Schools and training labs that teach with a small desktop robot arm want students to sort screws, nuts and small steel parts. They need an electromagnet end effector that fits the arm's wrist and runs from its tool port. It will be sold from the arm's accessory catalogue. Students will change it themselves, and some will leave it switched on.

The wrist has a tapered slot for a flat tongue 3.4 mm thick and 28 mm long, 29.5 mm wide at the front and 21 mm at the rear. Tools slide in from the front and work facing forward. The slot's floor is 4 mm thick, with an opening 16 mm wide that runs 17.5 mm back from the front edge. An M4 thumb screw rises through the floor on the centre line, 21 mm behind the front edge.

The port, at the arm's base, is a five-way header of 2.5 mm pitch: ground, 5 V, signal, two unused. A fault in the tool must not harm it. The part must drop when signal or power is lost.

The maker is a small builder of teaching robots with an ordinary electronics bench. It has no crimping equipment.

| Need | Target or limit |
|---|---|
| Heaviest steel part, any wrist angle | 0.3 kg |
| Lightest part picked and dropped | M4 nut, 0.8 g |
| Supply | 5 V, 0.4 A at most |
| Mass without lead | 50 g at most |
| Size without lead: across, fore and aft, high | 55 × 50 × 45 mm at most |
| Working face | foremost on the tool, at most 15 mm ahead of the slot |
| Lead | 0.9 m at least |
| Room | 5 to 45 °C, no damage if left on |
| Volume | 300 a year |
| Cost | €25 each at most, €1,000 for tooling |

## Design

**What 0.3 kg asks of the magnet**

The hard case is a vertical working face, where friction alone carries the part. With dry steel at a friction coefficient of 0.2 and the arm accelerating at 1 m/s², the magnet must pull 0.3 × 10.8 / 0.2 = 16.2 N. With the face tilted 11° downward it needs 2% more, 16.5 N.

| Stock pot magnet | Pull | Result |
|---|---|---|
| 15 mm | about 14 N, scaled by pole area | too weak |
| 20 × 15 mm | 25 N, rated | chosen |
| 25 mm | about 39 N | about 51 g by cubic scaling, over the whole tool's limit |

A 0.3 kg steel cube is 34 mm wide, so it also peels with 3.24 N × 17 mm = 55 N mm. With the coil at 77 °C its resistance is 22% higher, so the pull falls to about 25 / 1.22² = 17 N. That still resists with 17 × 9.4 = 160 N mm about the magnet's rim.

I buy the magnet wound and potted, since 300 a year doesn't justify winding and grinding equipment. For the structure I take its highest pull, 65 N, estimated for a cold coil on a ground plate.

**Where the driver goes**

The port's signal can't feed a coil, so the tool needs a driver. A 20 × 40 mm Grove-pattern board is as wide as the magnet. The magnet covers half its length, and a 20 × 20 mm area stays free for the socket and the circuit.

| Layout | Result |
|---|---|
| Board flat behind the magnet, long side across | 46.5 × 41 × 37.9 mm; chosen |
| The same, long side upright | 24.3 + 30 + 2.5 = 57 mm high; over 45 |
| Board lengthwise behind the magnet | 15 + 40 = 55 mm deep; over 50 |
| Board in a box on the lead | needs a second housing; costs more |

The pole face ends up 13 mm ahead of the slot's front edge and 3 mm ahead of the holder's hood.

With an upright socket the plug would stop only 2.7 mm behind the face, and its wires would leave forward and turn back ahead of it. I use a side-entry socket at the board's end. The plug then reaches 6.9 mm from the board, 15 − 6.9 = 8.1 mm behind the face, and the wires leave sideways, to be led back along the arm. With its solder feet the socket takes 10.5 mm of the free 20 mm, which leaves 9.5 × 20 mm for the circuit.

**Keeping the pull out of the board**

The simplest fixing would hang the magnet on the board, with the board held by its two screw ears and its far end. At 65 N that bends it with 65 × 20 × 10 / 30 = 433 N mm. The board would survive, but it would flex by about 0.2 mm under soldered parts at each hard pull.

Instead, one M3 × 10 screw comes from behind through 3 mm of holder wall and the board into the magnet's centre pole. After 1.5 mm of washers, 10 − 1.5 − 3 − 1.6 = 3.9 mm enters the 5 mm thread. At 0.2 N m it clamps with about 0.2 / (0.2 × 0.003) = 330 N, five times the greatest pull.

The 7 mm washer has 24.6 mm² of contact, so it presses the plastic with 13 MPa. A spring washer follows as the plastic settles. If the clamp is lost, the washer still carries 65 N at 2.6 MPa.

**From magnet to wrist**

The pull acts 20.9 mm below the tongue's underside, which gives 65 × 20.9 = 1,360 N mm. A neck 14 mm wide passes the 16 mm floor opening. At 9 mm deep it sees 1,360 / (14 × 9² / 6) = 7.2 MPa. At 6 mm deep it would see 16 MPa, too close to the 18 MPa I allow across printed layers.

The rear of the neck is in tension, so it has an R3 fillet under the tongue. I estimate 11 MPa there. The fillet ends 17 mm behind the front edge, inside the opening. A gusset carries the load down past the magnet screw.

The neck is 5.7 mm high. Its R1.5 root blend leaves 4.2 mm for the 4 mm floor.

The pull acts in the direction in which the tongue slides out, so I don't rely on friction. The thumb screw enters a blind seat 4.4 mm wide and 1.8 mm deep. Behind the seat's lead-in, 65 / (4 × 1.5) = 11 MPa bears on its wall.

**A coil that stays on**

The coil takes 5.1 / 23.5 = 0.22 A, or 1.1 W. Left on in a 45 °C room, I estimate 75 to 78 °C at the magnet and 73 to 76 °C at the screw seat.

| Holder plastic | Lasting limit | Result |
|---|---|---|
| PLA | below 60 °C | softens |
| PETG | about 70 °C | creeps under the screw |
| ABS | about 80 °C | chosen |

The hood clears the magnet by 0.4 mm on its three closed sides and limits how far a knock can tilt it.

**Making the holder without a mould**

A mould for this shape, with its hood, cross slot and neck, would cost several thousand euros against a €1,000 limit. Filament printing needs no tooling. The tongue lies on the bed so that its face is flat. This puts the neck's bending across the layers, which its 9 mm depth allows for. The body needs supports, and ABS needs a closed chamber. Print time, and the printers that 300 a year take, are to be worked out.

**Driver and lead**

Lead, contacts and fuse lose about 0.3 V. Pull falls roughly with the square of the current, so 4.7 V instead of 5.1 V would cost 15% of it. A step-up converter holds 5.1 V at the coil.

A low-side transistor switches the coil, with the signal high to hold and a pull-down that keeps it off if the signal wire is lost. A diode takes the coil's current at switch-off. A resettable fuse holds 0.5 A and trips at 1 A. That is too late for a port of 0.4 A: a current limiter must replace it, right behind the port's plug, with a resistor in the signal wire. Its limit must lie below 0.4 A but, with all tolerances, above the 0.28 × 1.06 = 0.30 A that the tool draws at 5 °C, where the coil's resistance is 6% lower.

With no crimping equipment, I buy two ready-crimped leads: 0.15 m with a latching Grove plug and 0.87 m with the port's plug. Three soldered joints under one heat-shrink sleeve connect them.

**Letting go of small parts**

Up to 5% of the pull, about 1.2 N, can remain after switch-off. An M4 nut weighs 0.008 N. A 0.1 mm non-magnetic shim would about double the effective gap and leave a quarter of the pull, 6 N, which fails the 0.3 kg case. A reverse pulse needs a full bridge, and I left it out for cost. The part must drop, so the bridge has to replace the transistor and the diode, which would short the pulse, with a capacitor that feeds it when power is lost; tests must set the pulse and show that it frees nuts and heavy parts alike.

Until then the remedy is in use: pick light parts on the 8 mm centre pole alone, where the iron path stays open. I estimate 0.3 N there with the coil on and under 0.001 N with it off.

**Pieces**

| Piece | Material | Process |
|---|---|---|
| Holder | ABS | filament printed |
| Driver board | FR4 | etched, placed, reflowed |
| Magnet | soft iron, copper coil, nylon bobbin, epoxy | bought as one unit |
| Magnet screw with captive washers | steel | bought |
| Two 2 × 6 board screws | steel | bought |
| Socket | PA46, brass | bought, soldered on |
| Two leads with plugs | PA66, phosphor bronze contacts | bought, spliced |

**Assembly and service**

1. Solder the socket to the board.
2. Lay the board 10.5 mm short of its place and slide it under the hood.
3. Drive the two board screws.
4. Insert the magnet from the front and its screw from behind.
5. Solder the coil leads through a 7 mm window in the back wall.
6. Splice the leads, latch the plug and test.

A damaged lead unplugs at the board. A new magnet takes one screw and two solder joints. Students change the whole tool by hand, with the thumb screw and the port's plug.

**Check against the brief**

| Target | Verdict |
|---|---|
| 0.3 kg at any angle | To be tested: 16.5 N needed; 25 N cold, about 17 N with a hot coil. Oily parts may slip: at a coefficient of 0.1 they need 3.24 / 0.1 = 32 N. Whether heavy parts can be kept dry is still to be asked of the buyer; if not, the magnet must be stronger |
| M4 nut picked and dropped | Missed across pole and rim, where it may cling; to be tested on the centre pole |
| 5 V, 0.4 A | Met in steady use: 1.4 W / 5 V = 0.28 A, and 0.30 A at 5 °C. The converter's starting surge is to be tested, and whether it starts behind the current limiter |
| 50 g | Met: about 42 g, of which the magnet is 26 g and the holder 12 g |
| 55 × 50 × 45 mm | Met: 46.5 × 41 × 37.9 mm; the lead's plug adds 0.8 mm across |
| Face at most 15 mm ahead | Met: 13 mm |
| Face foremost | Met: the coil leads' loops come closest, 15 − 12.7 − 0.5 = about 1.8 mm behind the face; the plug stays 8.1 mm behind the face, and its wires leave sideways, 12 mm behind it |
| Lead 0.9 m | Met: about 1.0 m |
| Left on at 45 °C | To be tested: a coil of low resistance could bring the screw seat to 80 °C, ABS's limit, so the heat cut-out must act before that |
| Port unharmed by a fault | Missed: the board's fuse trips only at 1 A, and a short in the lead comes before it |
| Drops on lost signal or power | Missed for light parts: the coil switches off, but the 1.2 N that may remain across pole and rim can hold 1.2 / 9.81 = 0.12 kg. Heavier parts to be tested |
| Fits the wrist | To be tested with printed tongues |
| €25, €1,000 tooling | Not costed: parts, printing and assembly must be priced before release; the printed holder, stock magnet and ready-made leads serve it |

The bare magnet also gets too hot to touch if left on in a warm room. The tool is meant for short picks, but some students will leave it on, so the board needs a cut-out that senses the magnet's heat; a part still held then drops. Tests must set it so that the metal can't burn and the pull keeps a clear margin over 16.5 N.

**Open points**

Not yet in the model that follows:

- Heat cut-out, full bridge and current limiter: each holds up release.
- The driver's components, with the pull-down: the board is drawn with its socket alone.
- Board space for the cut-out and the bridge on the 9.5 × 20 mm beside the socket, and the cost of all three: to be worked out. The limiter sits in the lead.

design.py (build123d, millimetres) builds the pieces and their assembly, and ends with product, the parts list, where each made piece names the folder of its shop programs. Its other words: bodies: what moves as one, the first standing still; joins: how the copies of a body hold; joints: a tree, each at 0 in the pose drawn; loose: taken away before the rest moves; cables: drawn only; order: each copy with the way it comes from, and how far; show: about six seconds of the product at work; stands: false if it is held, hung or bolted down; mounted: what a wall, door or bench holds; prop: only held or worked on; part_of: the larger machine; yearly: how many are made in a year; spec: the ratings, loads, sizes and flows of such a product; drives: what moves each axis; tools: tool points with their payload.

FILE: design.py
"""End effector, 5 V, for a desktop teaching arm."""
import math

from build123d import *


CORNER = (Align.MIN, Align.MIN, Align.MIN)
STANDING = (Align.CENTER, Align.CENTER, Align.MIN)

# Magnet, the stock holding magnet P20/15, bought wound, potted and with its leads; z runs from the rear face to the pole face
POT_D = 20
POT_H = 15
POT_BORE = 16.5
POT_FLOOR = 2
POT_EDGE = 0.6
LEAD_IN = 0.3
LEAD_HOLE_D = 3
LEAD_HOLE_Z = 3.6  # from the rear face, behind the winding
LEAD_ANGLE = 217
POLE_D = 8
POLE_EDGE = 0.2
THREAD_D = 3  # M3
THREAD_PITCH = 0.5
THREAD_DEPTH = 5
TAP_DRILL_D = THREAD_D - THREAD_PITCH
TAP_DRILL_DEPTH = 7
DRILL_POINT = 118

# The magnet's coil, on a moulded bobbin: at 5.1 V, 150 ampere-turns hold about 25 N on plain steel
FACE_RECESS = 0.5
BOBBIN_H = POT_H - POT_FLOOR - FACE_RECESS
BOBBIN_BORE = POLE_D + 0.4  # slips over the pole
BOBBIN_TUBE_D = 10
FLANGE_T = 1  # the front flange closes the pot
REAR_FLANGE_D = 15.7
REAR_FLANGE_T = 2.2
LEAD_CHANNEL_W = 1.1  # each lead has a channel of its own in the rear flange
LEAD_CHANNEL_FLOOR = 1
LEAD_PITCH = 1.4
MARK_D = 2.4  # two ejector marks
MARK_DEPTH = 0.2
MARK_RADIUS = 5.7
MARK_ANGLE = 125
WINDING_D = 15.1
WINDING_H = BOBBIN_H - REAR_FLANGE_T - FLANGE_T
COIL_OHMS = 23.5
PEAK_PULL = 65  # N, cold, on a ground plate
WRAP_D = 15.4
LEAD_D = 1
LEAD_START = 5.6  # from the magnet's axis, where the leads are soldered to the winding's ends
SLEEVE_D = 2.8
SLEEVE_BORE = LEAD_PITCH + LEAD_D
SLEEVE_END = 14.3  # from the magnet's axis

# Driver board, Grove 20 x 40 outline; its origin is under the magnet
BOARD_L = 40
BOARD_W = 20
BOARD_T = 1.6
BOARD_END = 10
BOARD_START = BOARD_END - BOARD_L
BOARD_CORNER = 0.5
EAR_R = 2.2
EAR_BLEND = 0.6
EAR_X = -20
EAR_HOLE_D = 2.2
EARS = [(EAR_X, BOARD_W / 2), (EAR_X, -BOARD_W / 2)]
TONGUE = (BOARD_END, 0)  # third ear
MAGNET_HOLE_D = 3.2
COIL_PAD_CENTRE = (-11, -5)
COIL_PAD_PITCH = 2
COIL_PADS = [(COIL_PAD_CENTRE[0], COIL_PAD_CENTRE[1] + side * COIL_PAD_PITCH / 2) for side in (1, -1)]
COIL_HOLE_D = 0.7
SOCKET_X = -21  # the socket's rear; its mouth is flush with the board's end, so that the wires leave sideways, behind the pole face

# Holder: its origin is on the magnet's axis, in the board's front face
PICK_DISTANCE = 22.5  # from the rear face, the neck's middle plane, to the pole face
REAR_Y = PICK_DISTANCE - POT_H
HOOD_BORE = POT_D + 0.8
HOOD_WALL = 2.3
HOOD_R = HOOD_BORE / 2 + HOOD_WALL
HOOD_START = -11.7
HOOD_FRONT = -12
HOOD_EDGE = 0.6
BLOCK_FRONT = -2
RIM_FRONT = -0.4
RECESS_TOP = 13.2
BODY_START = -32.5
BODY_TOP = 15.2
BODY_BOTTOM = -13.6
BODY_H = BODY_TOP - BODY_BOTTOM
BODY_CORNER = 2.5
REAR_AT_START = 5.4  # the back wall tapers from the neck to both ends
REAR_AT_END = 2.8
REAR_CHAMFER = 1.5
SLOT_PLAY = 0.4  # the slot only houses the board's end and bears no load
SLOT_LEAD_IN = 0.6
SLOT_LEAD_IN_ARC = 140
SIDE_PLAY = 0.4
RELIEF_START = -30.5
RELIEF_BOTTOM = -12.4
RELIEF_DEPTH = 1.5
BOSS_W = 4.8
LEDGE_L = 2  # bears the board's end when the plug's latch is pressed
LEDGE_W = 16
PILOT_D = 1.7
SLIDE_IN = 10.5  # the board's way into its slot
SEAT_T = 3  # of back wall under the magnet screw's washers: the pull goes from the screw into the holder, past the board
SEAT_HOLE_D = 3.6
SEAT_BORE_D = 7.8
SOLDER_WINDOW_D = 7  # the coil leads are soldered through it from behind
NECK_W = 14
NECK_T = 9
NECK_CORNER = 1
NECK_BLEND = 1.5
NECK_ROOT = 3  # behind the neck, under the plate, where the magnet's pull opens the layers
GUSSET_H = 20  # down past the magnet screw
PLATE_TOP = 24.3
PLATE_T = 3.4
PLATE_FRONT = -2
PLATE_L = 28
PLATE_W = 29.5  # the plate slides into the wrist's tapered slot
PLATE_TIP_W = 21
PLATE_CORNER = 4.5
PLATE_TIP_CORNER = 3.5
PLATE_EDGE = 0.4
LOCK_SEAT_D = 4.4  # the wrist's M4 thumb screw rises through the floor of its slot into this seat and locks the tool in
LOCK_SEAT_DEPTH = 1.8
LOCK_SEAT_Y = 19

# Screws: head diameter, head height, shank diameter, length
MAGNET_SCREW = (5.6, 2.4, THREAD_D, 10)  # M3 x 10 with captive washers, tightened to 0.2 N m
BOARD_SCREW = (3.7, 1.5, 2, 6)
WASHER_D = 5.6  # the spring washer keeps the clamp as the plastic settles
WASHER_BORE = 3.1
WASHER_T = 1  # pressed flat
WASHER_SPLIT = 0.2
PLAIN_WASHER_D = 7
PLAIN_WASHER_T = 0.5

# Grove socket and plug, HY2.0, four ways, side entry; z from the socket's rear to its mouth, x away from the board
GROVE_PITCH = 2
GROVE_WAYS = [(k - 1.5) * GROVE_PITCH for k in range(4)]  # signal, empty, 5 V, ground
GROVE_ROW_X = -0.4
SOCKET_W = 5.2
SOCKET_L = 10
SOCKET_H = 9
SOCKET_WALL = 0.6
SOCKET_FLOOR = 3.5
RIB_OUT = 0.7
RIB_H = 6
TAB_Z = 7.6
TAB_W = 2.4
TAB_H = 4.4
TAB_T = 0.3
TAB_FOOT = 1.5
PIN_W = 0.5
PIN_TOP = 7.5
PIN_TAIL = 1.5
BARB_OUT = 0.5
BARB_Z = 6.6
BARB_H = 1.4
BARB_W = 3
PLUG_W = 3.4
PLUG_L = 8.6
PLUG_TOP = 12.3
PLUG_NOSE = 0.6
PLUG_PLAY = 0.1
KEY_W = 0.8
KEY_OUT = 0.6
LEVER_X = 3.2
LEVER_T = 1.1
LEVER_W = 6
LEVER_FOOT = 5
BRIDGE_Z = 9.8
BRIDGE_T = 0.8
BRIDGE_W = 1.2
GROVE_CONTACT = (2, 1.6, 6.6)  # across, along the row, length

# Arm plug, JST XHP-5; z from its mating face
XH_PITCH = 2.5
XH_WAYS = [(k - 2) * XH_PITCH for k in range(5)]  # ground, 5 V, signal, two empty
XH_L = 13.2
XH_W = 4.1
XH_H = 7.5
XH_FLANGE_L = 14.8
XH_FLANGE_W = 4.7
XH_FLANGE_T = 0.8
XH_NOSE = 0.6
XH_WINDOW_W = 1.3
XH_WINDOW_L = 2.5
XH_WINDOW_Z = 0.7
XH_KEY_X = 4.4
XH_CONTACT = (2.9, 1.9, 6)  # across, along the row, length
LANCE_W = 0.7
LANCE_L = 1.6
LANCE_OUT = 0.5
PIN_HOLE = 0.8
CONTACT_T = 0.2
WIRE_GRIP = 1  # of insulation in a contact's barrel

# Harness: 0.15 m of Grove lead spliced to 0.87 m of XH lead, to run down a 0.44 m arm to its base with slack at each joint
GROVE_WIRE_D = 1.5  # 24 AWG
ARM_WIRE_D = 1.1  # 26 AWG
SPLICE_D = 4.4  # heat-shrink over the three soldered joints, each in a thin sleeve of its own
SPLICE_L = 16
HANK_R = 22
HANK_TURNS = 5
HANK_PITCH = 2.2

# Workpiece, an ISO 4032 M4 nut of 0.008 N. Light parts are picked on the centre pole alone, where the iron path stays open:
# the nut is held by 0.3 N, and by less than 0.001 N after switch-off, so it drops. Across pole and rim it may cling
NUT_FLATS = 7
NUT_H = 3.2
NUT_THREAD = 4


def make_holder():
    neck_front, neck_rear = REAR_Y - NECK_T / 2, REAR_Y + NECK_T / 2
    plate_under = PLATE_TOP - PLATE_T
    with BuildPart() as holder:
        # back wall
        with BuildSketch(Plane.XY.offset(BODY_BOTTOM)) as plan:
            Polygon((BODY_START, BLOCK_FRONT), (HOOD_R, BLOCK_FRONT), (HOOD_R, REAR_AT_END), (NECK_W / 2, REAR_Y),
                    (-NECK_W / 2, REAR_Y), (BODY_START, REAR_AT_START), align=None)
        extrude(amount=BODY_H)
        chamfer(holder.edges().group_by(Axis.Z)[-1].sort_by(Axis.Y)[-3:], REAR_CHAMFER)
        with BuildSketch(Plane.XZ) as outline:
            with Locations((BODY_START, BODY_BOTTOM)):
                Rectangle(HOOD_R - BODY_START, BODY_H, align=Align.MIN)
            fillet(outline.vertices(), BODY_CORNER)
        extrude(amount=REAR_Y, both=True, mode=Mode.INTERSECT)

        # hood, open toward the board
        with BuildSketch(Plane.XZ.offset(-BLOCK_FRONT)):
            Circle(HOOD_R)
            Rectangle(-HOOD_START, 2 * HOOD_R, align=(Align.MAX, Align.CENTER))
        extrude(amount=BLOCK_FRONT - HOOD_FRONT)
        with BuildSketch(Plane.XZ.offset(-BOARD_T)):
            Circle(HOOD_BORE / 2)
            Rectangle(HOOD_R, HOOD_BORE, align=(Align.MAX, Align.CENTER))
        extrude(amount=BOARD_T - HOOD_FRONT, mode=Mode.SUBTRACT)
        chamfer(holder.edges().group_by(Axis.Y)[0].sort_by_distance((0, HOOD_FRONT, 0))[:3], LEAD_IN)
        fillet(holder.edges().group_by(Axis.Y)[0].filter_by(lambda edge: math.isclose(edge.distance_to((0, HOOD_FRONT, 0)), HOOD_R)), HOOD_EDGE)

        # recess under the top rim
        with Locations((BODY_START, BLOCK_FRONT, BODY_BOTTOM)):
            Box(HOOD_START - BODY_START, RIM_FRONT - BLOCK_FRONT, BODY_H, align=CORNER, mode=Mode.SUBTRACT)
            Box(HOOD_START - BODY_START, BOARD_T - BLOCK_FRONT, RECESS_TOP - BODY_BOTTOM, align=CORNER, mode=Mode.SUBTRACT)

        # slot for the board's end, with a window for its third ear
        with BuildSketch(Plane.XZ.offset(-BOARD_T)):
            Rectangle(BOARD_END + SIDE_PLAY, HOOD_BORE, align=(Align.MIN, Align.CENTER))
            Rectangle(HOOD_R, 2 * (EAR_R + EAR_BLEND), align=(Align.MIN, Align.CENTER))
        extrude(amount=BOARD_T + SLOT_PLAY, mode=Mode.SUBTRACT)
        with BuildSketch(Plane.XY):  # lead-in round the slot's mouth
            Polygon((HOOD_BORE / 2, -SLOT_PLAY), (HOOD_BORE / 2 + SLOT_LEAD_IN, -SLOT_PLAY), (HOOD_BORE / 2, -SLOT_PLAY - SLOT_LEAD_IN), align=None)
        lead_in = revolve(axis=Axis.Y, revolution_arc=SLOT_LEAD_IN_ARC, mode=Mode.PRIVATE)
        add(lead_in.rotate(Axis.Y, -SLOT_LEAD_IN_ARC / 2), mode=Mode.SUBTRACT)

        # relief behind the board, which leaves a boss under each ear and a ledge under the socket's end
        with BuildSketch(Plane.XZ.offset(-BOARD_T)):
            with Locations((RELIEF_START, RELIEF_BOTTOM)):
                Rectangle(HOOD_START - RELIEF_START, RECESS_TOP - RELIEF_BOTTOM, align=Align.MIN)
            with Locations(*[(x, z + math.copysign(BOSS_W / 2, z)) for x, z in EARS]):
                SlotCenterToCenter(BOSS_W, BOSS_W, rotation=90, mode=Mode.SUBTRACT)
            with Locations((RELIEF_START, 0)):
                Rectangle(LEDGE_L, LEDGE_W, align=(Align.MIN, Align.CENTER), mode=Mode.SUBTRACT)
        extrude(amount=-RELIEF_DEPTH, mode=Mode.SUBTRACT)
        with Locations(Plane.XZ.offset(-BOARD_T)):
            with Locations(*EARS):
                CounterSinkHole(PILOT_D / 2, PILOT_D / 2 + LEAD_IN, REAR_Y, counter_sink_angle=90)
            with Locations(COIL_PAD_CENTRE):
                Hole(SOLDER_WINDOW_D / 2, REAR_Y)

        # neck, with a gusset down the back wall
        with BuildSketch(Plane.YZ):
            Polygon((REAR_Y, BODY_TOP - REAR_CHAMFER - GUSSET_H), (neck_rear, BODY_TOP - REAR_CHAMFER), (neck_rear, plate_under),
                    (neck_front, plate_under), (neck_front, BODY_TOP - REAR_CHAMFER), align=None)
        extrude(amount=NECK_W / 2, both=True)
        fillet(holder.edges().filter_by(Axis.Z).filter_by_position(Axis.Z, BODY_TOP, plate_under).group_by(Axis.Y)[0], NECK_CORNER)

        # blend round the neck's root; it runs out in the back wall's chamfer
        with BuildPart():
            with BuildSketch(Plane.XZ.offset(-REAR_Y)):
                with Locations((NECK_W / 2, BODY_TOP)):
                    Rectangle(NECK_BLEND, NECK_BLEND, align=Align.MIN)
                with Locations((NECK_W / 2 + NECK_BLEND, BODY_TOP + NECK_BLEND)):
                    Circle(NECK_BLEND, mode=Mode.SUBTRACT)
            with BuildLine(Plane.XY.offset(BODY_TOP)):
                FilletPolyline((NECK_W / 2, REAR_Y), (NECK_W / 2, neck_front), (-NECK_W / 2, neck_front), (-NECK_W / 2, REAR_Y), radius=NECK_CORNER)
            sweep()
            with BuildSketch(Plane.XY.offset(BODY_TOP - REAR_CHAMFER)):
                add(plan.sketch_local)
            extrude(amount=REAR_CHAMFER + NECK_BLEND, taper=45, mode=Mode.INTERSECT)

        # seat for the magnet screw, from behind
        with Locations(Plane.ZX.offset(BOARD_T + SEAT_T)):
            Cylinder(SEAT_BORE_D / 2, neck_rear, align=STANDING, mode=Mode.SUBTRACT)
            CounterSinkHole(SEAT_HOLE_D / 2, SEAT_HOLE_D / 2 + LEAD_IN, SEAT_T, counter_sink_angle=90)
        chamfer(holder.edges().filter_by(GeomType.ELLIPSE).sort_by_distance((0, REAR_Y, 0))[0], LEAD_IN)

        # mounting plate
        with BuildSketch(Plane.XY.offset(plate_under)) as plate:
            Polygon((-PLATE_W / 2, PLATE_FRONT), (PLATE_W / 2, PLATE_FRONT),
                    (PLATE_TIP_W / 2, PLATE_FRONT + PLATE_L), (-PLATE_TIP_W / 2, PLATE_FRONT + PLATE_L), align=None)
            fillet(plate.vertices().group_by(Axis.Y)[0], PLATE_CORNER)
            fillet(plate.vertices().group_by(Axis.Y)[-1], PLATE_TIP_CORNER)
        extrude(amount=PLATE_T)
        under, top = holder.faces().filter_by(Axis.Z).sort_by(Axis.Z)[-2:]
        chamfer(under.outer_wire().edges() + top.edges(), PLATE_EDGE)
        fillet(holder.edges().sort_by_distance((0, neck_rear, plate_under))[0], NECK_ROOT)

        # seat for the wrist's lock screw, in the plate's underside
        with Locations((0, LOCK_SEAT_Y, plate_under)):
            Cylinder(LOCK_SEAT_D / 2, LOCK_SEAT_DEPTH, align=STANDING, mode=Mode.SUBTRACT)
        chamfer(holder.edges(Select.LAST).filter_by(GeomType.CIRCLE).sort_by(Axis.Z)[0], LEAD_IN)
    return holder.part


def lead_plane(z):
    """Looks out from the magnet's axis along the lead exit."""
    return Plane(origin=(0, 0, z), x_dir=(0, 0, 1), z_dir=Vector(1, 0, 0).rotate(Axis.Z, LEAD_ANGLE))


def make_pot():
    tip = TAP_DRILL_D / 2 / math.tan(math.radians(DRILL_POINT / 2))
    with BuildPart() as pot:
        Cylinder(POT_D / 2, POT_H, align=STANDING)
        fillet(pot.edges().filter_by(GeomType.CIRCLE), POT_EDGE)
        with BuildSketch(Plane.XY.offset(POT_FLOOR)):  # coil groove
            Circle(POT_BORE / 2)
            Circle(POLE_D / 2, mode=Mode.SUBTRACT)
        extrude(amount=POT_H, mode=Mode.SUBTRACT)
        chamfer(pot.edges().group_by(Axis.Z)[-1].sort_by(SortBy.RADIUS)[:2], POLE_EDGE)
        with BuildSketch(Plane.XZ):  # tapped hole for the magnet screw
            Polygon((0, 0), (THREAD_D / 2, 0), (THREAD_D / 2, THREAD_DEPTH), (TAP_DRILL_D / 2, THREAD_DEPTH),
                    (TAP_DRILL_D / 2, TAP_DRILL_DEPTH), (0, TAP_DRILL_DEPTH + tip), align=None)
        revolve(axis=Axis.Z, mode=Mode.SUBTRACT)
        with BuildSketch(lead_plane(LEAD_HOLE_Z).offset(LEAD_START)):  # lead exit
            Circle(LEAD_HOLE_D / 2)
        extrude(amount=POT_D / 2, mode=Mode.SUBTRACT)
    return pot.part


def make_bobbin():
    with BuildPart() as bobbin:
        Cylinder(REAR_FLANGE_D / 2, REAR_FLANGE_T, align=STANDING)
        with BuildSketch(Plane.XY.offset(LEAD_CHANNEL_FLOOR)):  # lead channels
            with PolarLocations(REAR_FLANGE_D / 2, 1, LEAD_ANGLE), GridLocations(0, LEAD_PITCH, 1, 2):
                Rectangle(REAR_FLANGE_D, LEAD_CHANNEL_W)
        extrude(amount=REAR_FLANGE_T, mode=Mode.SUBTRACT)
        Cylinder(BOBBIN_TUBE_D / 2, BOBBIN_H, align=STANDING)
        with Locations((0, 0, BOBBIN_H - FLANGE_T)):
            Cylinder(POT_BORE / 2, FLANGE_T, align=STANDING)
        Hole(BOBBIN_BORE / 2)
        chamfer(bobbin.edges().group_by(Axis.Z)[0].filter_by(GeomType.CIRCLE).sort_by(SortBy.RADIUS)[0], LEAD_IN)
        with BuildSketch(Plane.XY.offset(BOBBIN_H)):
            with PolarLocations(MARK_RADIUS, 2, MARK_ANGLE):
                Circle(MARK_D / 2)
        extrude(amount=-MARK_DEPTH, mode=Mode.SUBTRACT)
    return bobbin.part


def make_winding():
    with BuildPart() as winding:
        with BuildSketch():
            Circle(WINDING_D / 2)
            Circle(BOBBIN_TUBE_D / 2, mode=Mode.SUBTRACT)
        extrude(amount=WINDING_H)
    return winding.part


def make_coil_wrap():
    with BuildPart() as wrap:
        with BuildSketch():
            Circle(WRAP_D / 2)
            Circle(WINDING_D / 2, mode=Mode.SUBTRACT)
        extrude(amount=WINDING_H)
    return wrap.part


def make_potting():
    with BuildPart() as potting:  # the resin also fills the lead channels and the gap round the pole
        with BuildSketch():
            Circle(POT_BORE / 2)
            Circle(REAR_FLANGE_D / 2, mode=Mode.SUBTRACT)
        extrude(amount=REAR_FLANGE_T)
        with BuildSketch(Plane.XY.offset(REAR_FLANGE_T)):
            Circle(POT_BORE / 2)
            Circle(WRAP_D / 2, mode=Mode.SUBTRACT)
        extrude(amount=WINDING_H)
        with BuildSketch(lead_plane(LEAD_HOLE_Z - POT_FLOOR)):
            Circle(SLEEVE_D / 2)
        extrude(amount=POT_BORE, mode=Mode.SUBTRACT)
    return potting.part


def make_lead_sleeve():
    with BuildPart() as sleeve:
        with BuildSketch():
            Circle(SLEEVE_D / 2)
            Circle(SLEEVE_BORE / 2, mode=Mode.SUBTRACT)
        extrude(amount=SLEEVE_END - REAR_FLANGE_D / 2)
    return sleeve.part


def make_driver_board():
    with BuildPart() as board:
        with BuildSketch() as outline:
            with Locations((BOARD_START + BOARD_L / 2, 0)):
                RectangleRounded(BOARD_L, BOARD_W, BOARD_CORNER)
            with Locations(*EARS, TONGUE):
                Circle(EAR_R)
            for ear in (*EARS, TONGUE):
                roots = outline.vertices().filter_by(lambda v: math.isclose(math.dist((v.X, v.Y), ear), EAR_R))
                fillet(roots.sort_by_distance((BOARD_START / 2, 0, 0))[:2], EAR_BLEND)
            with Locations(*EARS):
                Circle(EAR_HOLE_D / 2, mode=Mode.SUBTRACT)
            with Locations(*COIL_PADS):
                Circle(COIL_HOLE_D / 2, mode=Mode.SUBTRACT)
            Circle(MAGNET_HOLE_D / 2, mode=Mode.SUBTRACT)
        extrude(amount=BOARD_T)
    return board.part


def pan_screw(head_d, head_h, shank_d, length):
    with BuildPart() as screw:
        Cylinder(head_d / 2, head_h, align=STANDING)
        fillet(screw.edges().group_by(Axis.Z)[-1], head_h * 0.55)
        Cylinder(shank_d / 2, length, align=(Align.CENTER, Align.CENTER, Align.MAX))
        chamfer(screw.edges().group_by(Axis.Z)[0], shank_d * 0.12)
        with BuildSketch(Plane.XZ):  # cross recess
            Polygon((-head_d * 0.3, head_h), (-head_d * 0.1, head_h * 0.3), (head_d * 0.1, head_h * 0.3), (head_d * 0.3, head_h), align=None)
        wing = extrude(amount=head_d * 0.07, both=True, mode=Mode.SUBTRACT)
        add(wing.rotate(Axis.Z, 90), mode=Mode.SUBTRACT)
    return screw.part


def make_magnet_screw():
    return pan_screw(*MAGNET_SCREW)


def make_board_screw():
    return pan_screw(*BOARD_SCREW)


def make_spring_washer():
    with BuildPart() as washer:
        Cylinder(WASHER_D / 2, WASHER_T, align=STANDING)
        Hole(WASHER_BORE / 2)
        with Locations(Location((WASHER_D / 2, 0, WASHER_T / 2), (30, 0, 0))):
            Box(WASHER_D / 2, WASHER_SPLIT, 4 * WASHER_T, mode=Mode.SUBTRACT)
    return washer.part


def make_plain_washer():
    with BuildPart() as washer:
        Cylinder(PLAIN_WASHER_D / 2, PLAIN_WASHER_T, align=STANDING)
        Hole(WASHER_BORE / 2)
    return washer.part


def make_socket():
    with BuildPart() as socket:
        Box(SOCKET_W, SOCKET_L, SOCKET_H, align=STANDING)
        with BuildSketch():  # ribs behind the solder tabs
            Rectangle(SOCKET_W, SOCKET_L + 2 * RIB_OUT)
        extrude(amount=RIB_H)
        rib_tops = socket.edges().filter_by(Axis.X).filter_by_position(Axis.Z, RIB_H, RIB_H).group_by(Axis.Y)
        chamfer(rib_tops[0] + rib_tops[-1], RIB_OUT / 2)
        with BuildSketch(Plane.XY.offset(SOCKET_FLOOR)):  # mouth, with two key slots
            with Locations((GROVE_ROW_X / 2, 0)):
                Rectangle(PLUG_W + 2 * PLUG_PLAY, PLUG_L + 2 * PLUG_PLAY)
            with Locations(*[(-SOCKET_W / 2, y) for y in (-GROVE_PITCH, GROVE_PITCH)]):
                Rectangle(2 * SOCKET_WALL, KEY_W + 2 * PLUG_PLAY)
        extrude(amount=SOCKET_H, mode=Mode.SUBTRACT)
        with BuildSketch(Plane.XZ):  # barb for the plug's latch
            Polygon((SOCKET_W / 2, BARB_Z), (SOCKET_W / 2 + BARB_OUT, BARB_Z), (SOCKET_W / 2, BARB_Z + BARB_H), align=None)
        extrude(amount=BARB_W / 2, both=True)
        with Locations(*[(0, y, 0) for y in GROVE_WAYS]):
            add(make_socket_pin(), mode=Mode.SUBTRACT)
    return socket.part


def make_socket_pin():
    with BuildPart() as pin:
        with Locations((GROVE_ROW_X, 0, 0)):
            Box(PIN_W, PIN_W, PIN_TOP, align=STANDING)
            Box(SOCKET_W / 2 + GROVE_ROW_X, PIN_W, PIN_W, align=(Align.MAX, Align.CENTER, Align.MIN))
        with Locations((-SOCKET_W / 2, 0, -PIN_TAIL)):  # solder foot
            Box(PIN_W, PIN_W, PIN_TAIL + PIN_W, align=(Align.MIN, Align.CENTER, Align.MIN))
        chamfer(pin.edges().group_by(Axis.Z)[-1], PIN_W / 4)
    return pin.part


def make_socket_tab():
    with BuildPart() as tab:
        Box(TAB_W, TAB_T, TAB_H, align=(Align.CENTER, Align.MIN, Align.MIN))
        Box(TAB_W, TAB_FOOT, TAB_T, align=(Align.CENTER, Align.MIN, Align.MIN))
    return tab.part


def make_board_plug():
    across, along, _ = GROVE_CONTACT
    with BuildPart() as plug:
        with BuildSketch(Plane.XY.offset(SOCKET_FLOOR)):
            with Locations((GROVE_ROW_X / 2, 0)):
                Rectangle(PLUG_W, PLUG_L)
        extrude(amount=PLUG_TOP - SOCKET_FLOOR)
        chamfer(plug.edges().group_by(Axis.Z)[0], LEAD_IN)
        with BuildSketch(Plane.XY.offset(SOCKET_FLOOR + PLUG_NOSE)):  # keys
            with Locations(*[((GROVE_ROW_X - PLUG_W) / 2, y) for y in (-GROVE_PITCH, GROVE_PITCH)]):
                Rectangle(2 * KEY_OUT, KEY_W)
        extrude(amount=PLUG_TOP - SOCKET_FLOOR - PLUG_NOSE)
        with Locations((LEVER_X, 0, LEVER_FOOT)):  # latch lever on two bridges
            Box(LEVER_T, LEVER_W, PLUG_TOP - LEVER_FOOT, align=(Align.MIN, Align.CENTER, Align.MIN))
        with Locations(*[(0, side * (LEVER_W - BRIDGE_W) / 2, BRIDGE_Z) for side in (-1, 1)]):
            Box(LEVER_X, BRIDGE_W, BRIDGE_T, align=(Align.MIN, Align.CENTER, Align.MIN))
        with BuildSketch(Plane.XZ):  # hook
            Polygon((LEVER_X, LEVER_FOOT), (LEVER_X, BARB_Z - PLUG_PLAY), (LEVER_X - BARB_OUT, BARB_Z - PLUG_PLAY), align=None)
        extrude(amount=BARB_W / 2, both=True)
        with Locations(*[(GROVE_ROW_X, y, SOCKET_FLOOR + PLUG_NOSE) for y in GROVE_WAYS]):
            Box(across, along, PLUG_TOP, align=STANDING, mode=Mode.SUBTRACT)
            Box(PIN_HOLE, PIN_HOLE, 2 * PLUG_NOSE, mode=Mode.SUBTRACT)
    return plug.part


def crimp_contact(across, along, length, pin, wire_d):
    """A sprung box for the pin, a closed crimp on the strands, and a barrel round the insulation."""
    with BuildPart() as contact:
        Box(across, along, length * 0.55, align=STANDING)
        Box(pin, pin, length * 0.55, align=STANDING, mode=Mode.SUBTRACT)
        with Locations((0, 0, length * 0.55)):
            Cylinder(wire_d / 2, length * 0.2, align=STANDING)
        with Locations((0, 0, length * 0.75)):
            Box(across, along, length * 0.25, align=STANDING)
        with Locations((0, 0, length)):
            Hole(wire_d / 2, length * 0.25 - CONTACT_T)
    return contact.part


def make_board_contact():
    return crimp_contact(*GROVE_CONTACT, PIN_W, GROVE_WIRE_D)


def make_arm_contact():
    back, tip = -XH_CONTACT[0] / 2, XH_WINDOW_Z + XH_WINDOW_L - XH_NOSE
    with BuildPart() as contact:
        add(crimp_contact(*XH_CONTACT, PIN_HOLE, ARM_WIRE_D))
        with BuildSketch(Plane.XZ):  # lance, which catches in the housing's window
            Polygon((back, tip - LANCE_L), (back, tip), (back - LANCE_OUT, tip), align=None)
        extrude(amount=LANCE_W / 2, both=True)
    return contact.part


def make_arm_plug():
    across, along, _ = XH_CONTACT
    with BuildPart() as plug:
        Box(XH_L, XH_W, XH_H, align=STANDING)
        chamfer(plug.edges().group_by(Axis.Z)[0], LEAD_IN)
        with Locations((0, 0, XH_H - XH_FLANGE_T)):
            Box(XH_FLANGE_L, XH_FLANGE_W, XH_FLANGE_T, align=STANDING)
        with Locations(*[(x, XH_W / 2, XH_NOSE) for x in (-XH_KEY_X, XH_KEY_X)]):
            Box(KEY_W, 2 * KEY_OUT, XH_H - XH_NOSE, align=STANDING)
        with Locations(*[(x, 0, XH_NOSE) for x in XH_WAYS]):
            Box(along, across, XH_H, align=STANDING, mode=Mode.SUBTRACT)
            Box(PIN_HOLE, PIN_HOLE, 2 * XH_NOSE, mode=Mode.SUBTRACT)
        with Locations(*[(x, -XH_W / 2, XH_WINDOW_Z) for x in XH_WAYS]):  # windows for the contacts' lances
            Box(XH_WINDOW_W, XH_W - across, XH_WINDOW_L, align=STANDING, mode=Mode.SUBTRACT)
    return plug.part


def make_workpiece():
    with BuildPart() as nut:
        with BuildSketch():
            RegularPolygon(NUT_FLATS / 2, 6, major_radius=False)
        extrude(amount=NUT_H)
        with BuildPart(mode=Mode.INTERSECT) as blank:
            Cylinder(NUT_FLATS * 0.6, NUT_H, align=STANDING)
            chamfer(blank.edges().filter_by(GeomType.CIRCLE), NUT_FLATS * 0.08)
        Hole(NUT_THREAD / 2)
    return nut.part


# Places
HOLDER = Location((0, 0, -BODY_BOTTOM))
FACE = HOLDER * Location((0, 0, 0), (90, 0, 0))  # the board's front face, z toward the workpiece
SEAT = FACE * Location((0, 0, -BOARD_T - SEAT_T), (180, 0, 0))
COIL = FACE * Location((0, 0, POT_FLOOR + REAR_FLANGE_T))
LEAD_EXIT = FACE * Location(lead_plane(LEAD_HOLE_Z))
SOCKET = FACE * Location((SOCKET_X, 0, SOCKET_W / 2), (0, -90, 0))
GROVE_USED = [GROVE_WAYS[3], GROVE_WAYS[2], GROVE_WAYS[0]]  # ground, 5 V, signal
ARM_PLUG = Location((19.5, -36.5, 9), (-53, 86, 3))
SPLICE = Location((-35, -72, SPLICE_D / 2), (0, 0, -21)) * Location((0, 0, 0), (0, 90, 0))
HANK = Location((-12, -105, ARM_WIRE_D / 2), (0, 0, 69))
WORKPIECE = Location((28, -25.5, NUT_FLATS / 2), (90, 0, 0))
HELD = FACE * Location((0, 0, POT_H))
PICK = HELD.position - WORKPIECE.position


def point(place, x, y, z):
    return (place * Location((x, y, z))).position


def way(place):
    return Plane(place).z_dir


def cable(d, colour, first, between, last):
    """first, last: a point and the wire's direction there; between: the points that it runs through."""
    points = [p for p, _ in first] + [Vector(p) for p in between] + [p for p, _ in last]
    ways = [w for _, w in first]
    ways += [(points[k + 1] - points[k]).normalized() + (points[k] - points[k - 1]).normalized() for k in range(len(first), len(points) - len(last))]
    ways += [w for _, w in last]
    listed = lambda v: [round(c, 2) for c in v]
    return {"d": d, "finish": colour, "through": [["tool", listed(p), listed(w.normalized())] for p, w in zip(points, ways)]}


def hank(out, up):
    """The coiled length of one wire, which lies so far outside and above the hank's first turn; six points a turn, clockwise."""
    return [point(HANK, *Vector(HANK_R + out, 0, up + HANK_PITCH * k / 6).rotate(Axis.Z, -60 * k)) for k in range(6 * HANK_TURNS + 1)]


# The wires' ways, with the lead laid out loose; on the arm it runs back from the socket. GROVE_RUNS and ARM_RUNS in the order ground, 5 V, signal
COIL_LOOPS = [
    [(-15, -5, 5.2), (-18, -8, 6.7), (-20.5, -11.5, 8.6), (-19.1, -12.7, 10.8), (-16.4, -10.8, 10.9), (-13.9, -7.3, 10.3), (-11.8, -3.4, 10)],
    [(-14.4, -4.9, 4), (-17.1, -8, 5.2), (-19.5, -11.5, 7), (-18.2, -12.7, 9.3), (-15.5, -10.4, 9.6), (-13.3, -6.6, 8.6), (-11.7, -3.2, 8.3)]]
GROVE_RUNS = [
    [(-45.3, -2.2, 14.5), (-62.1, -1.9, 12.1), (-80.9, -8.4, 8.7), (-91.3, -25.7, 5.7), (-88, -45.8, 3.4), (-72.8, -58.9, 2.3), (-57.8, -64.4, 1.8)],
    [(-45.3, -0.9, 12.3), (-62.1, -1.3, 9.9), (-80.9, -8.4, 6.5), (-90.6, -25.9, 3.6), (-86.7, -45.1, 1.7), (-72.1, -57.1, 1.2), (-57.1, -62.6, 1.5)],
    [(-45.3, -3.5, 12.3), (-62.1, -3.5, 10.5), (-79.7, -9.9, 7.6), (-89.1, -26.1, 5.3), (-86.1, -44.7, 3.8), (-72.1, -57.1, 3.4), (-57.4, -63.2, 3.3)]]
ARM_RUNS = [
    [*hank(-ARM_WIRE_D / 2, 0), (34.1, -96.7, 2.5), (58.6, -83.6, 10), (60, -57.3, 20.9), (49.3, -40.6, 18.4), (43.2, -34.8, 17.5), (39, -32.5, 16.5), (33.4, -32.5, 15.2)],
    [*hank(ARM_WIRE_D / 2, 0), (34, -95.4, 2.4), (57.7, -82.9, 9.4), (59.5, -57.5, 19.2), (48.6, -41.4, 16.5), (42.3, -35.7, 15.7), (39, -33, 14.1), (33.4, -33.6, 12.7)],
    [*hank(0, ARM_WIRE_D), (33.9, -96, 3.5), (57.5, -83.4, 10.7), (59, -57.9, 20.3), (48.7, -41.2, 17.6), (42.7, -35.2, 16.6), (38, -33.8, 15.9), (32.4, -35.4, 13.3)]]
SOLDER_JOINTS = [point(SPLICE, *Vector(GROVE_WIRE_D * 0.6, 0, 0).rotate(Axis.Z, angle)) for angle in (300, 60, 180)]

coil_leads = [
    cable(LEAD_D, "blue plastic",
          [(point(LEAD_EXIT, 0, side * LEAD_PITCH / 2, r), way(LEAD_EXIT)) for r in (LEAD_START, SLEEVE_END)], loop,
          [(point(FACE, *pad, 0), -way(FACE))])
    for side, loop, pad in zip((1, -1), COIL_LOOPS, COIL_PADS)]
grove_wires = [
    cable(GROVE_WIRE_D, f"{colour} plastic",
          [(point(SOCKET, GROVE_ROW_X, y, z), way(SOCKET)) for z in (SOCKET_FLOOR + PLUG_NOSE + GROVE_CONTACT[2] - WIRE_GRIP, PLUG_TOP)], run,
          [(joint + way(SPLICE) * z, way(SPLICE)) for z in (-SPLICE_L / 2, 0)])
    for colour, y, run, joint in zip(("black", "red", "yellow"), GROVE_USED, GROVE_RUNS, SOLDER_JOINTS)]
arm_wires = [
    cable(ARM_WIRE_D, f"{colour} plastic",
          [(joint + way(SPLICE) * z, way(SPLICE)) for z in (0, SPLICE_L / 2)], run,
          [(point(ARM_PLUG, x, 0, z), -way(ARM_PLUG)) for z in (XH_H, XH_NOSE + XH_CONTACT[2] - WIRE_GRIP)])
    for colour, x, run, joint in zip(("black", "red", "white"), XH_WAYS, ARM_RUNS, SOLDER_JOINTS)]
splice_sleeve = cable(SPLICE_D, "black rubber", [(point(SPLICE, 0, 0, -SPLICE_L / 2), way(SPLICE))], [], [(point(SPLICE, 0, 0, SPLICE_L / 2), way(SPLICE))])

if __name__ == "__main__":
    board_screw, socket_pin, socket_tab = make_board_screw(), make_socket_pin(), make_socket_tab()
    board_contact, arm_contact = make_board_contact(), make_arm_contact()
    assembly = Compound(children=[
        HOLDER * make_holder(),  # Holder-1
        FACE * make_pot(),  # Pot-1
        FACE * Location((0, 0, POT_FLOOR)) * make_bobbin(),  # Bobbin-1
        COIL * make_winding(),  # Winding-1
        COIL * make_coil_wrap(),  # Coil wrap-1
        FACE * Location((0, 0, POT_FLOOR)) * make_potting(),  # Potting-1
        LEAD_EXIT * Location((0, 0, REAR_FLANGE_D / 2)) * make_lead_sleeve(),  # Lead sleeve-1
        FACE * Location((0, 0, -BOARD_T)) * make_driver_board(),  # Driver board-1
        SEAT * make_plain_washer(),  # Plain washer-1
        SEAT * Location((0, 0, PLAIN_WASHER_T)) * make_spring_washer(),  # Spring washer-1
        SEAT * Location((0, 0, PLAIN_WASHER_T + WASHER_T)) * make_magnet_screw(),  # Magnet screw-1
        *[FACE * Location((x, y, 0)) * board_screw for x, y in EARS],  # Board screw
        SOCKET * make_socket(),  # Socket-1
        *[SOCKET * Location((0, y, 0)) * socket_pin for y in GROVE_WAYS],  # Socket pin
        *[FACE * Location((SOCKET_X - TAB_Z, side * SOCKET_L / 2, 0), (0, 0, 90 - 90 * side)) * socket_tab for side in (1, -1)],  # Socket tab
        SOCKET * make_board_plug(),  # Board plug-1
        *[SOCKET * Location((GROVE_ROW_X, y, SOCKET_FLOOR + PLUG_NOSE)) * board_contact for y in GROVE_USED],  # Board contact
        ARM_PLUG * make_arm_plug(),  # Arm plug-1
        *[ARM_PLUG * Location((x, 0, XH_NOSE), (0, 0, 90)) * arm_contact for x in XH_WAYS[:3]],  # Arm contact
        WORKPIECE * make_workpiece(),  # Workpiece-1
    ])


def copies(name, count):
    return [f"{name}-{k + 1}" for k in range(count)]


MAGNET = "holding electromagnet P20/15, coil 5 V 1.1 W, 25 N, soft iron, residual force 5% at most, M3 rear thread, potted, two leads"
SEMS_SCREW = "pan-head screw M3 x 10, cross recess, with captive spring washer and plain washer"
GROVE_SOCKET = "Grove socket HY2.0, 4 ways, side entry, surface mount, 2 A"
GROVE_PLUG = "Grove plug HY2.0, 4 ways, with latch and 3 crimped contacts, 2 A, on a 0.15 m lead"
XH_PLUG = "JST XHP-5 plug with 3 crimped SXH contacts, 3 A, on a 0.87 m lead"
FRONT, REAR = [0, -1, 0], [0, 1, 0]

product = {
    "name": "End effector",
    "yearly": 300,
    "part_of": "desktop teaching robot arm",
    "stands": False,
    "mounted": ["Holder-1", "Arm plug-1"],
    "pieces": {
        "Holder": {"folder": "holder", "material": "ABS", "finish": "black plastic"},
        "Driver board": {"folder": "driver_board", "material": "FR4", "finish": "blue"},
        "Pot": {"bought": MAGNET, "material": "soft iron", "finish": "zinc steel", "grams": 19.8,
                "threads": [{"male": False, "d": THREAD_D, "pitch": THREAD_PITCH, "from": [0, 0, 0], "to": [0, 0, THREAD_DEPTH]}]},
        "Bobbin": {"bought": MAGNET, "material": "PA66", "finish": "#38363a plastic", "grams": 0.8},
        "Winding": {"bought": MAGNET, "material": "copper", "finish": "copper", "grams": 5.1},
        "Coil wrap": {"bought": MAGNET, "material": "PET", "finish": "yellow plastic", "grams": 0.1},
        "Potting": {"bought": MAGNET, "material": "epoxy", "finish": "black plastic", "grams": 0.4},
        "Lead sleeve": {"bought": MAGNET, "material": "polyolefin", "finish": "black rubber", "grams": 0.02},
        "Magnet screw": {"bought": SEMS_SCREW, "material": "steel", "finish": "zinc steel", "grams": 0.9,
                         "threads": [{"male": True, "d": THREAD_D, "pitch": THREAD_PITCH, "from": [0, 0, 0], "to": [0, 0, -MAGNET_SCREW[3]]}]},
        "Spring washer": {"bought": SEMS_SCREW, "material": "spring steel", "finish": "zinc steel", "grams": 0.1},
        "Plain washer": {"bought": SEMS_SCREW, "material": "steel", "finish": "zinc steel", "grams": 0.1},
        "Board screw": {"bought": "thread-forming screw for plastics 2 x 6, pan head, cross recess", "material": "steel", "finish": "blackened steel", "grams": 0.2,
                        "threads": [{"male": True, "d": BOARD_SCREW[2], "pitch": -0.6, "from": [0, 0, 0], "to": [0, 0, -BOARD_SCREW[3]]}]},
        "Socket": {"bought": GROVE_SOCKET, "material": "PA46", "finish": "#e6d9b4 plastic", "grams": 0.35},
        "Socket pin": {"bought": GROVE_SOCKET, "material": "brass", "finish": "tin", "grams": 0.02},
        "Socket tab": {"bought": GROVE_SOCKET, "material": "brass", "finish": "tin", "grams": 0.03},
        "Board plug": {"bought": GROVE_PLUG, "material": "PA66", "finish": "white plastic", "grams": 0.2},
        "Board contact": {"bought": GROVE_PLUG, "material": "phosphor bronze", "finish": "tin", "grams": 0.04},
        "Arm plug": {"bought": XH_PLUG, "material": "PA66", "finish": "#f2efe6 plastic", "grams": 0.25},
        "Arm contact": {"bought": XH_PLUG, "material": "phosphor bronze", "finish": "tin", "grams": 0.06},
        "Workpiece": {"bought": "ISO4032 M4", "prop": True},
    },
    "bodies": {"tool": [], "workpiece": ["Workpiece-1"]},
    "joins": [
        *[[leg, "Driver board-1", "solder"] for leg in copies("Socket pin", 4) + copies("Socket tab", 2)],
        ["Board plug-1", "Socket-1", "snap"],
    ],
    "joints": [{"name": "pick", "type": "slide", "on": "tool", "moves": "workpiece", "at": [round(c, 2) for c in WORKPIECE.position],
                "axis": [round(c, 4) for c in PICK.normalized()], "range": [0, round(PICK.length, 2)], "loose": True}],
    "drives": [],
    "tools": [{"on": "Pot-1", "at": [0, -POT_H, -BODY_BOTTOM], "payload_kg": 0.3}],
    # 5 V, 0.28 A: arm's digital port, Arm plug, red wire, Socket way 3, resettable fuse F1 (holds 0.5 A, trips at 1 A); back by the black wire from way 4
    # signal, high to hold: arm's digital port, white and yellow wire, Socket way 1, gate of Q1
    # 5.1 V, 0.22 A: converter U1, J2.1, blue lead, Winding, blue lead, J2.2, Q1; D1 takes the coil's current at switch-off
    "cables": [*coil_leads, *grove_wires, *arm_wires, splice_sleeve],
    "order": [
        {"group": "board", "steps": [
            {"put": ["Driver board-1"]},
            {"put": ["Socket-1", *copies("Socket pin", 4), *copies("Socket tab", 2)], "from": FRONT, "travel": 10}]},
        {"put": ["Holder-1"]},
        {"put": ["@board"], "path": [[-SLIDE_IN, 0, 0], [0, -25, 0]]},
        {"put": copies("Board screw", 2), "from": FRONT, "travel": 20},
        {"put": ["Pot-1", "Bobbin-1", "Winding-1", "Coil wrap-1", "Potting-1", "Lead sleeve-1"], "from": FRONT, "travel": 20},
        {"put": ["Magnet screw-1", "Spring washer-1", "Plain washer-1"], "from": REAR, "travel": 20},  # then the coil leads are soldered
        {"put": ["Board plug-1", *copies("Board contact", 3)], "from": [-1, 0, 0], "travel": 15},
        {"put": ["Arm plug-1", *copies("Arm contact", 3)], "from": [0, 0, 1], "travel": 10},
        {"put": ["Workpiece-1"], "from": REAR, "travel": 10},
    ],
    "show": [{"light": True, "seconds": 1}, {"move": {"pick": round(PICK.length, 2)}, "seconds": 1}, {"light": True, "seconds": 2},
             {"light": False, "seconds": 0.5}, {"move": {"pick": 0}, "seconds": 1.5}],
    "spec": {"grams": 42, "volts": 5, "watts": 1.4, "loads": [{"on": "Pot-1", "newtons": PEAK_PULL, "way": FRONT}]},
}
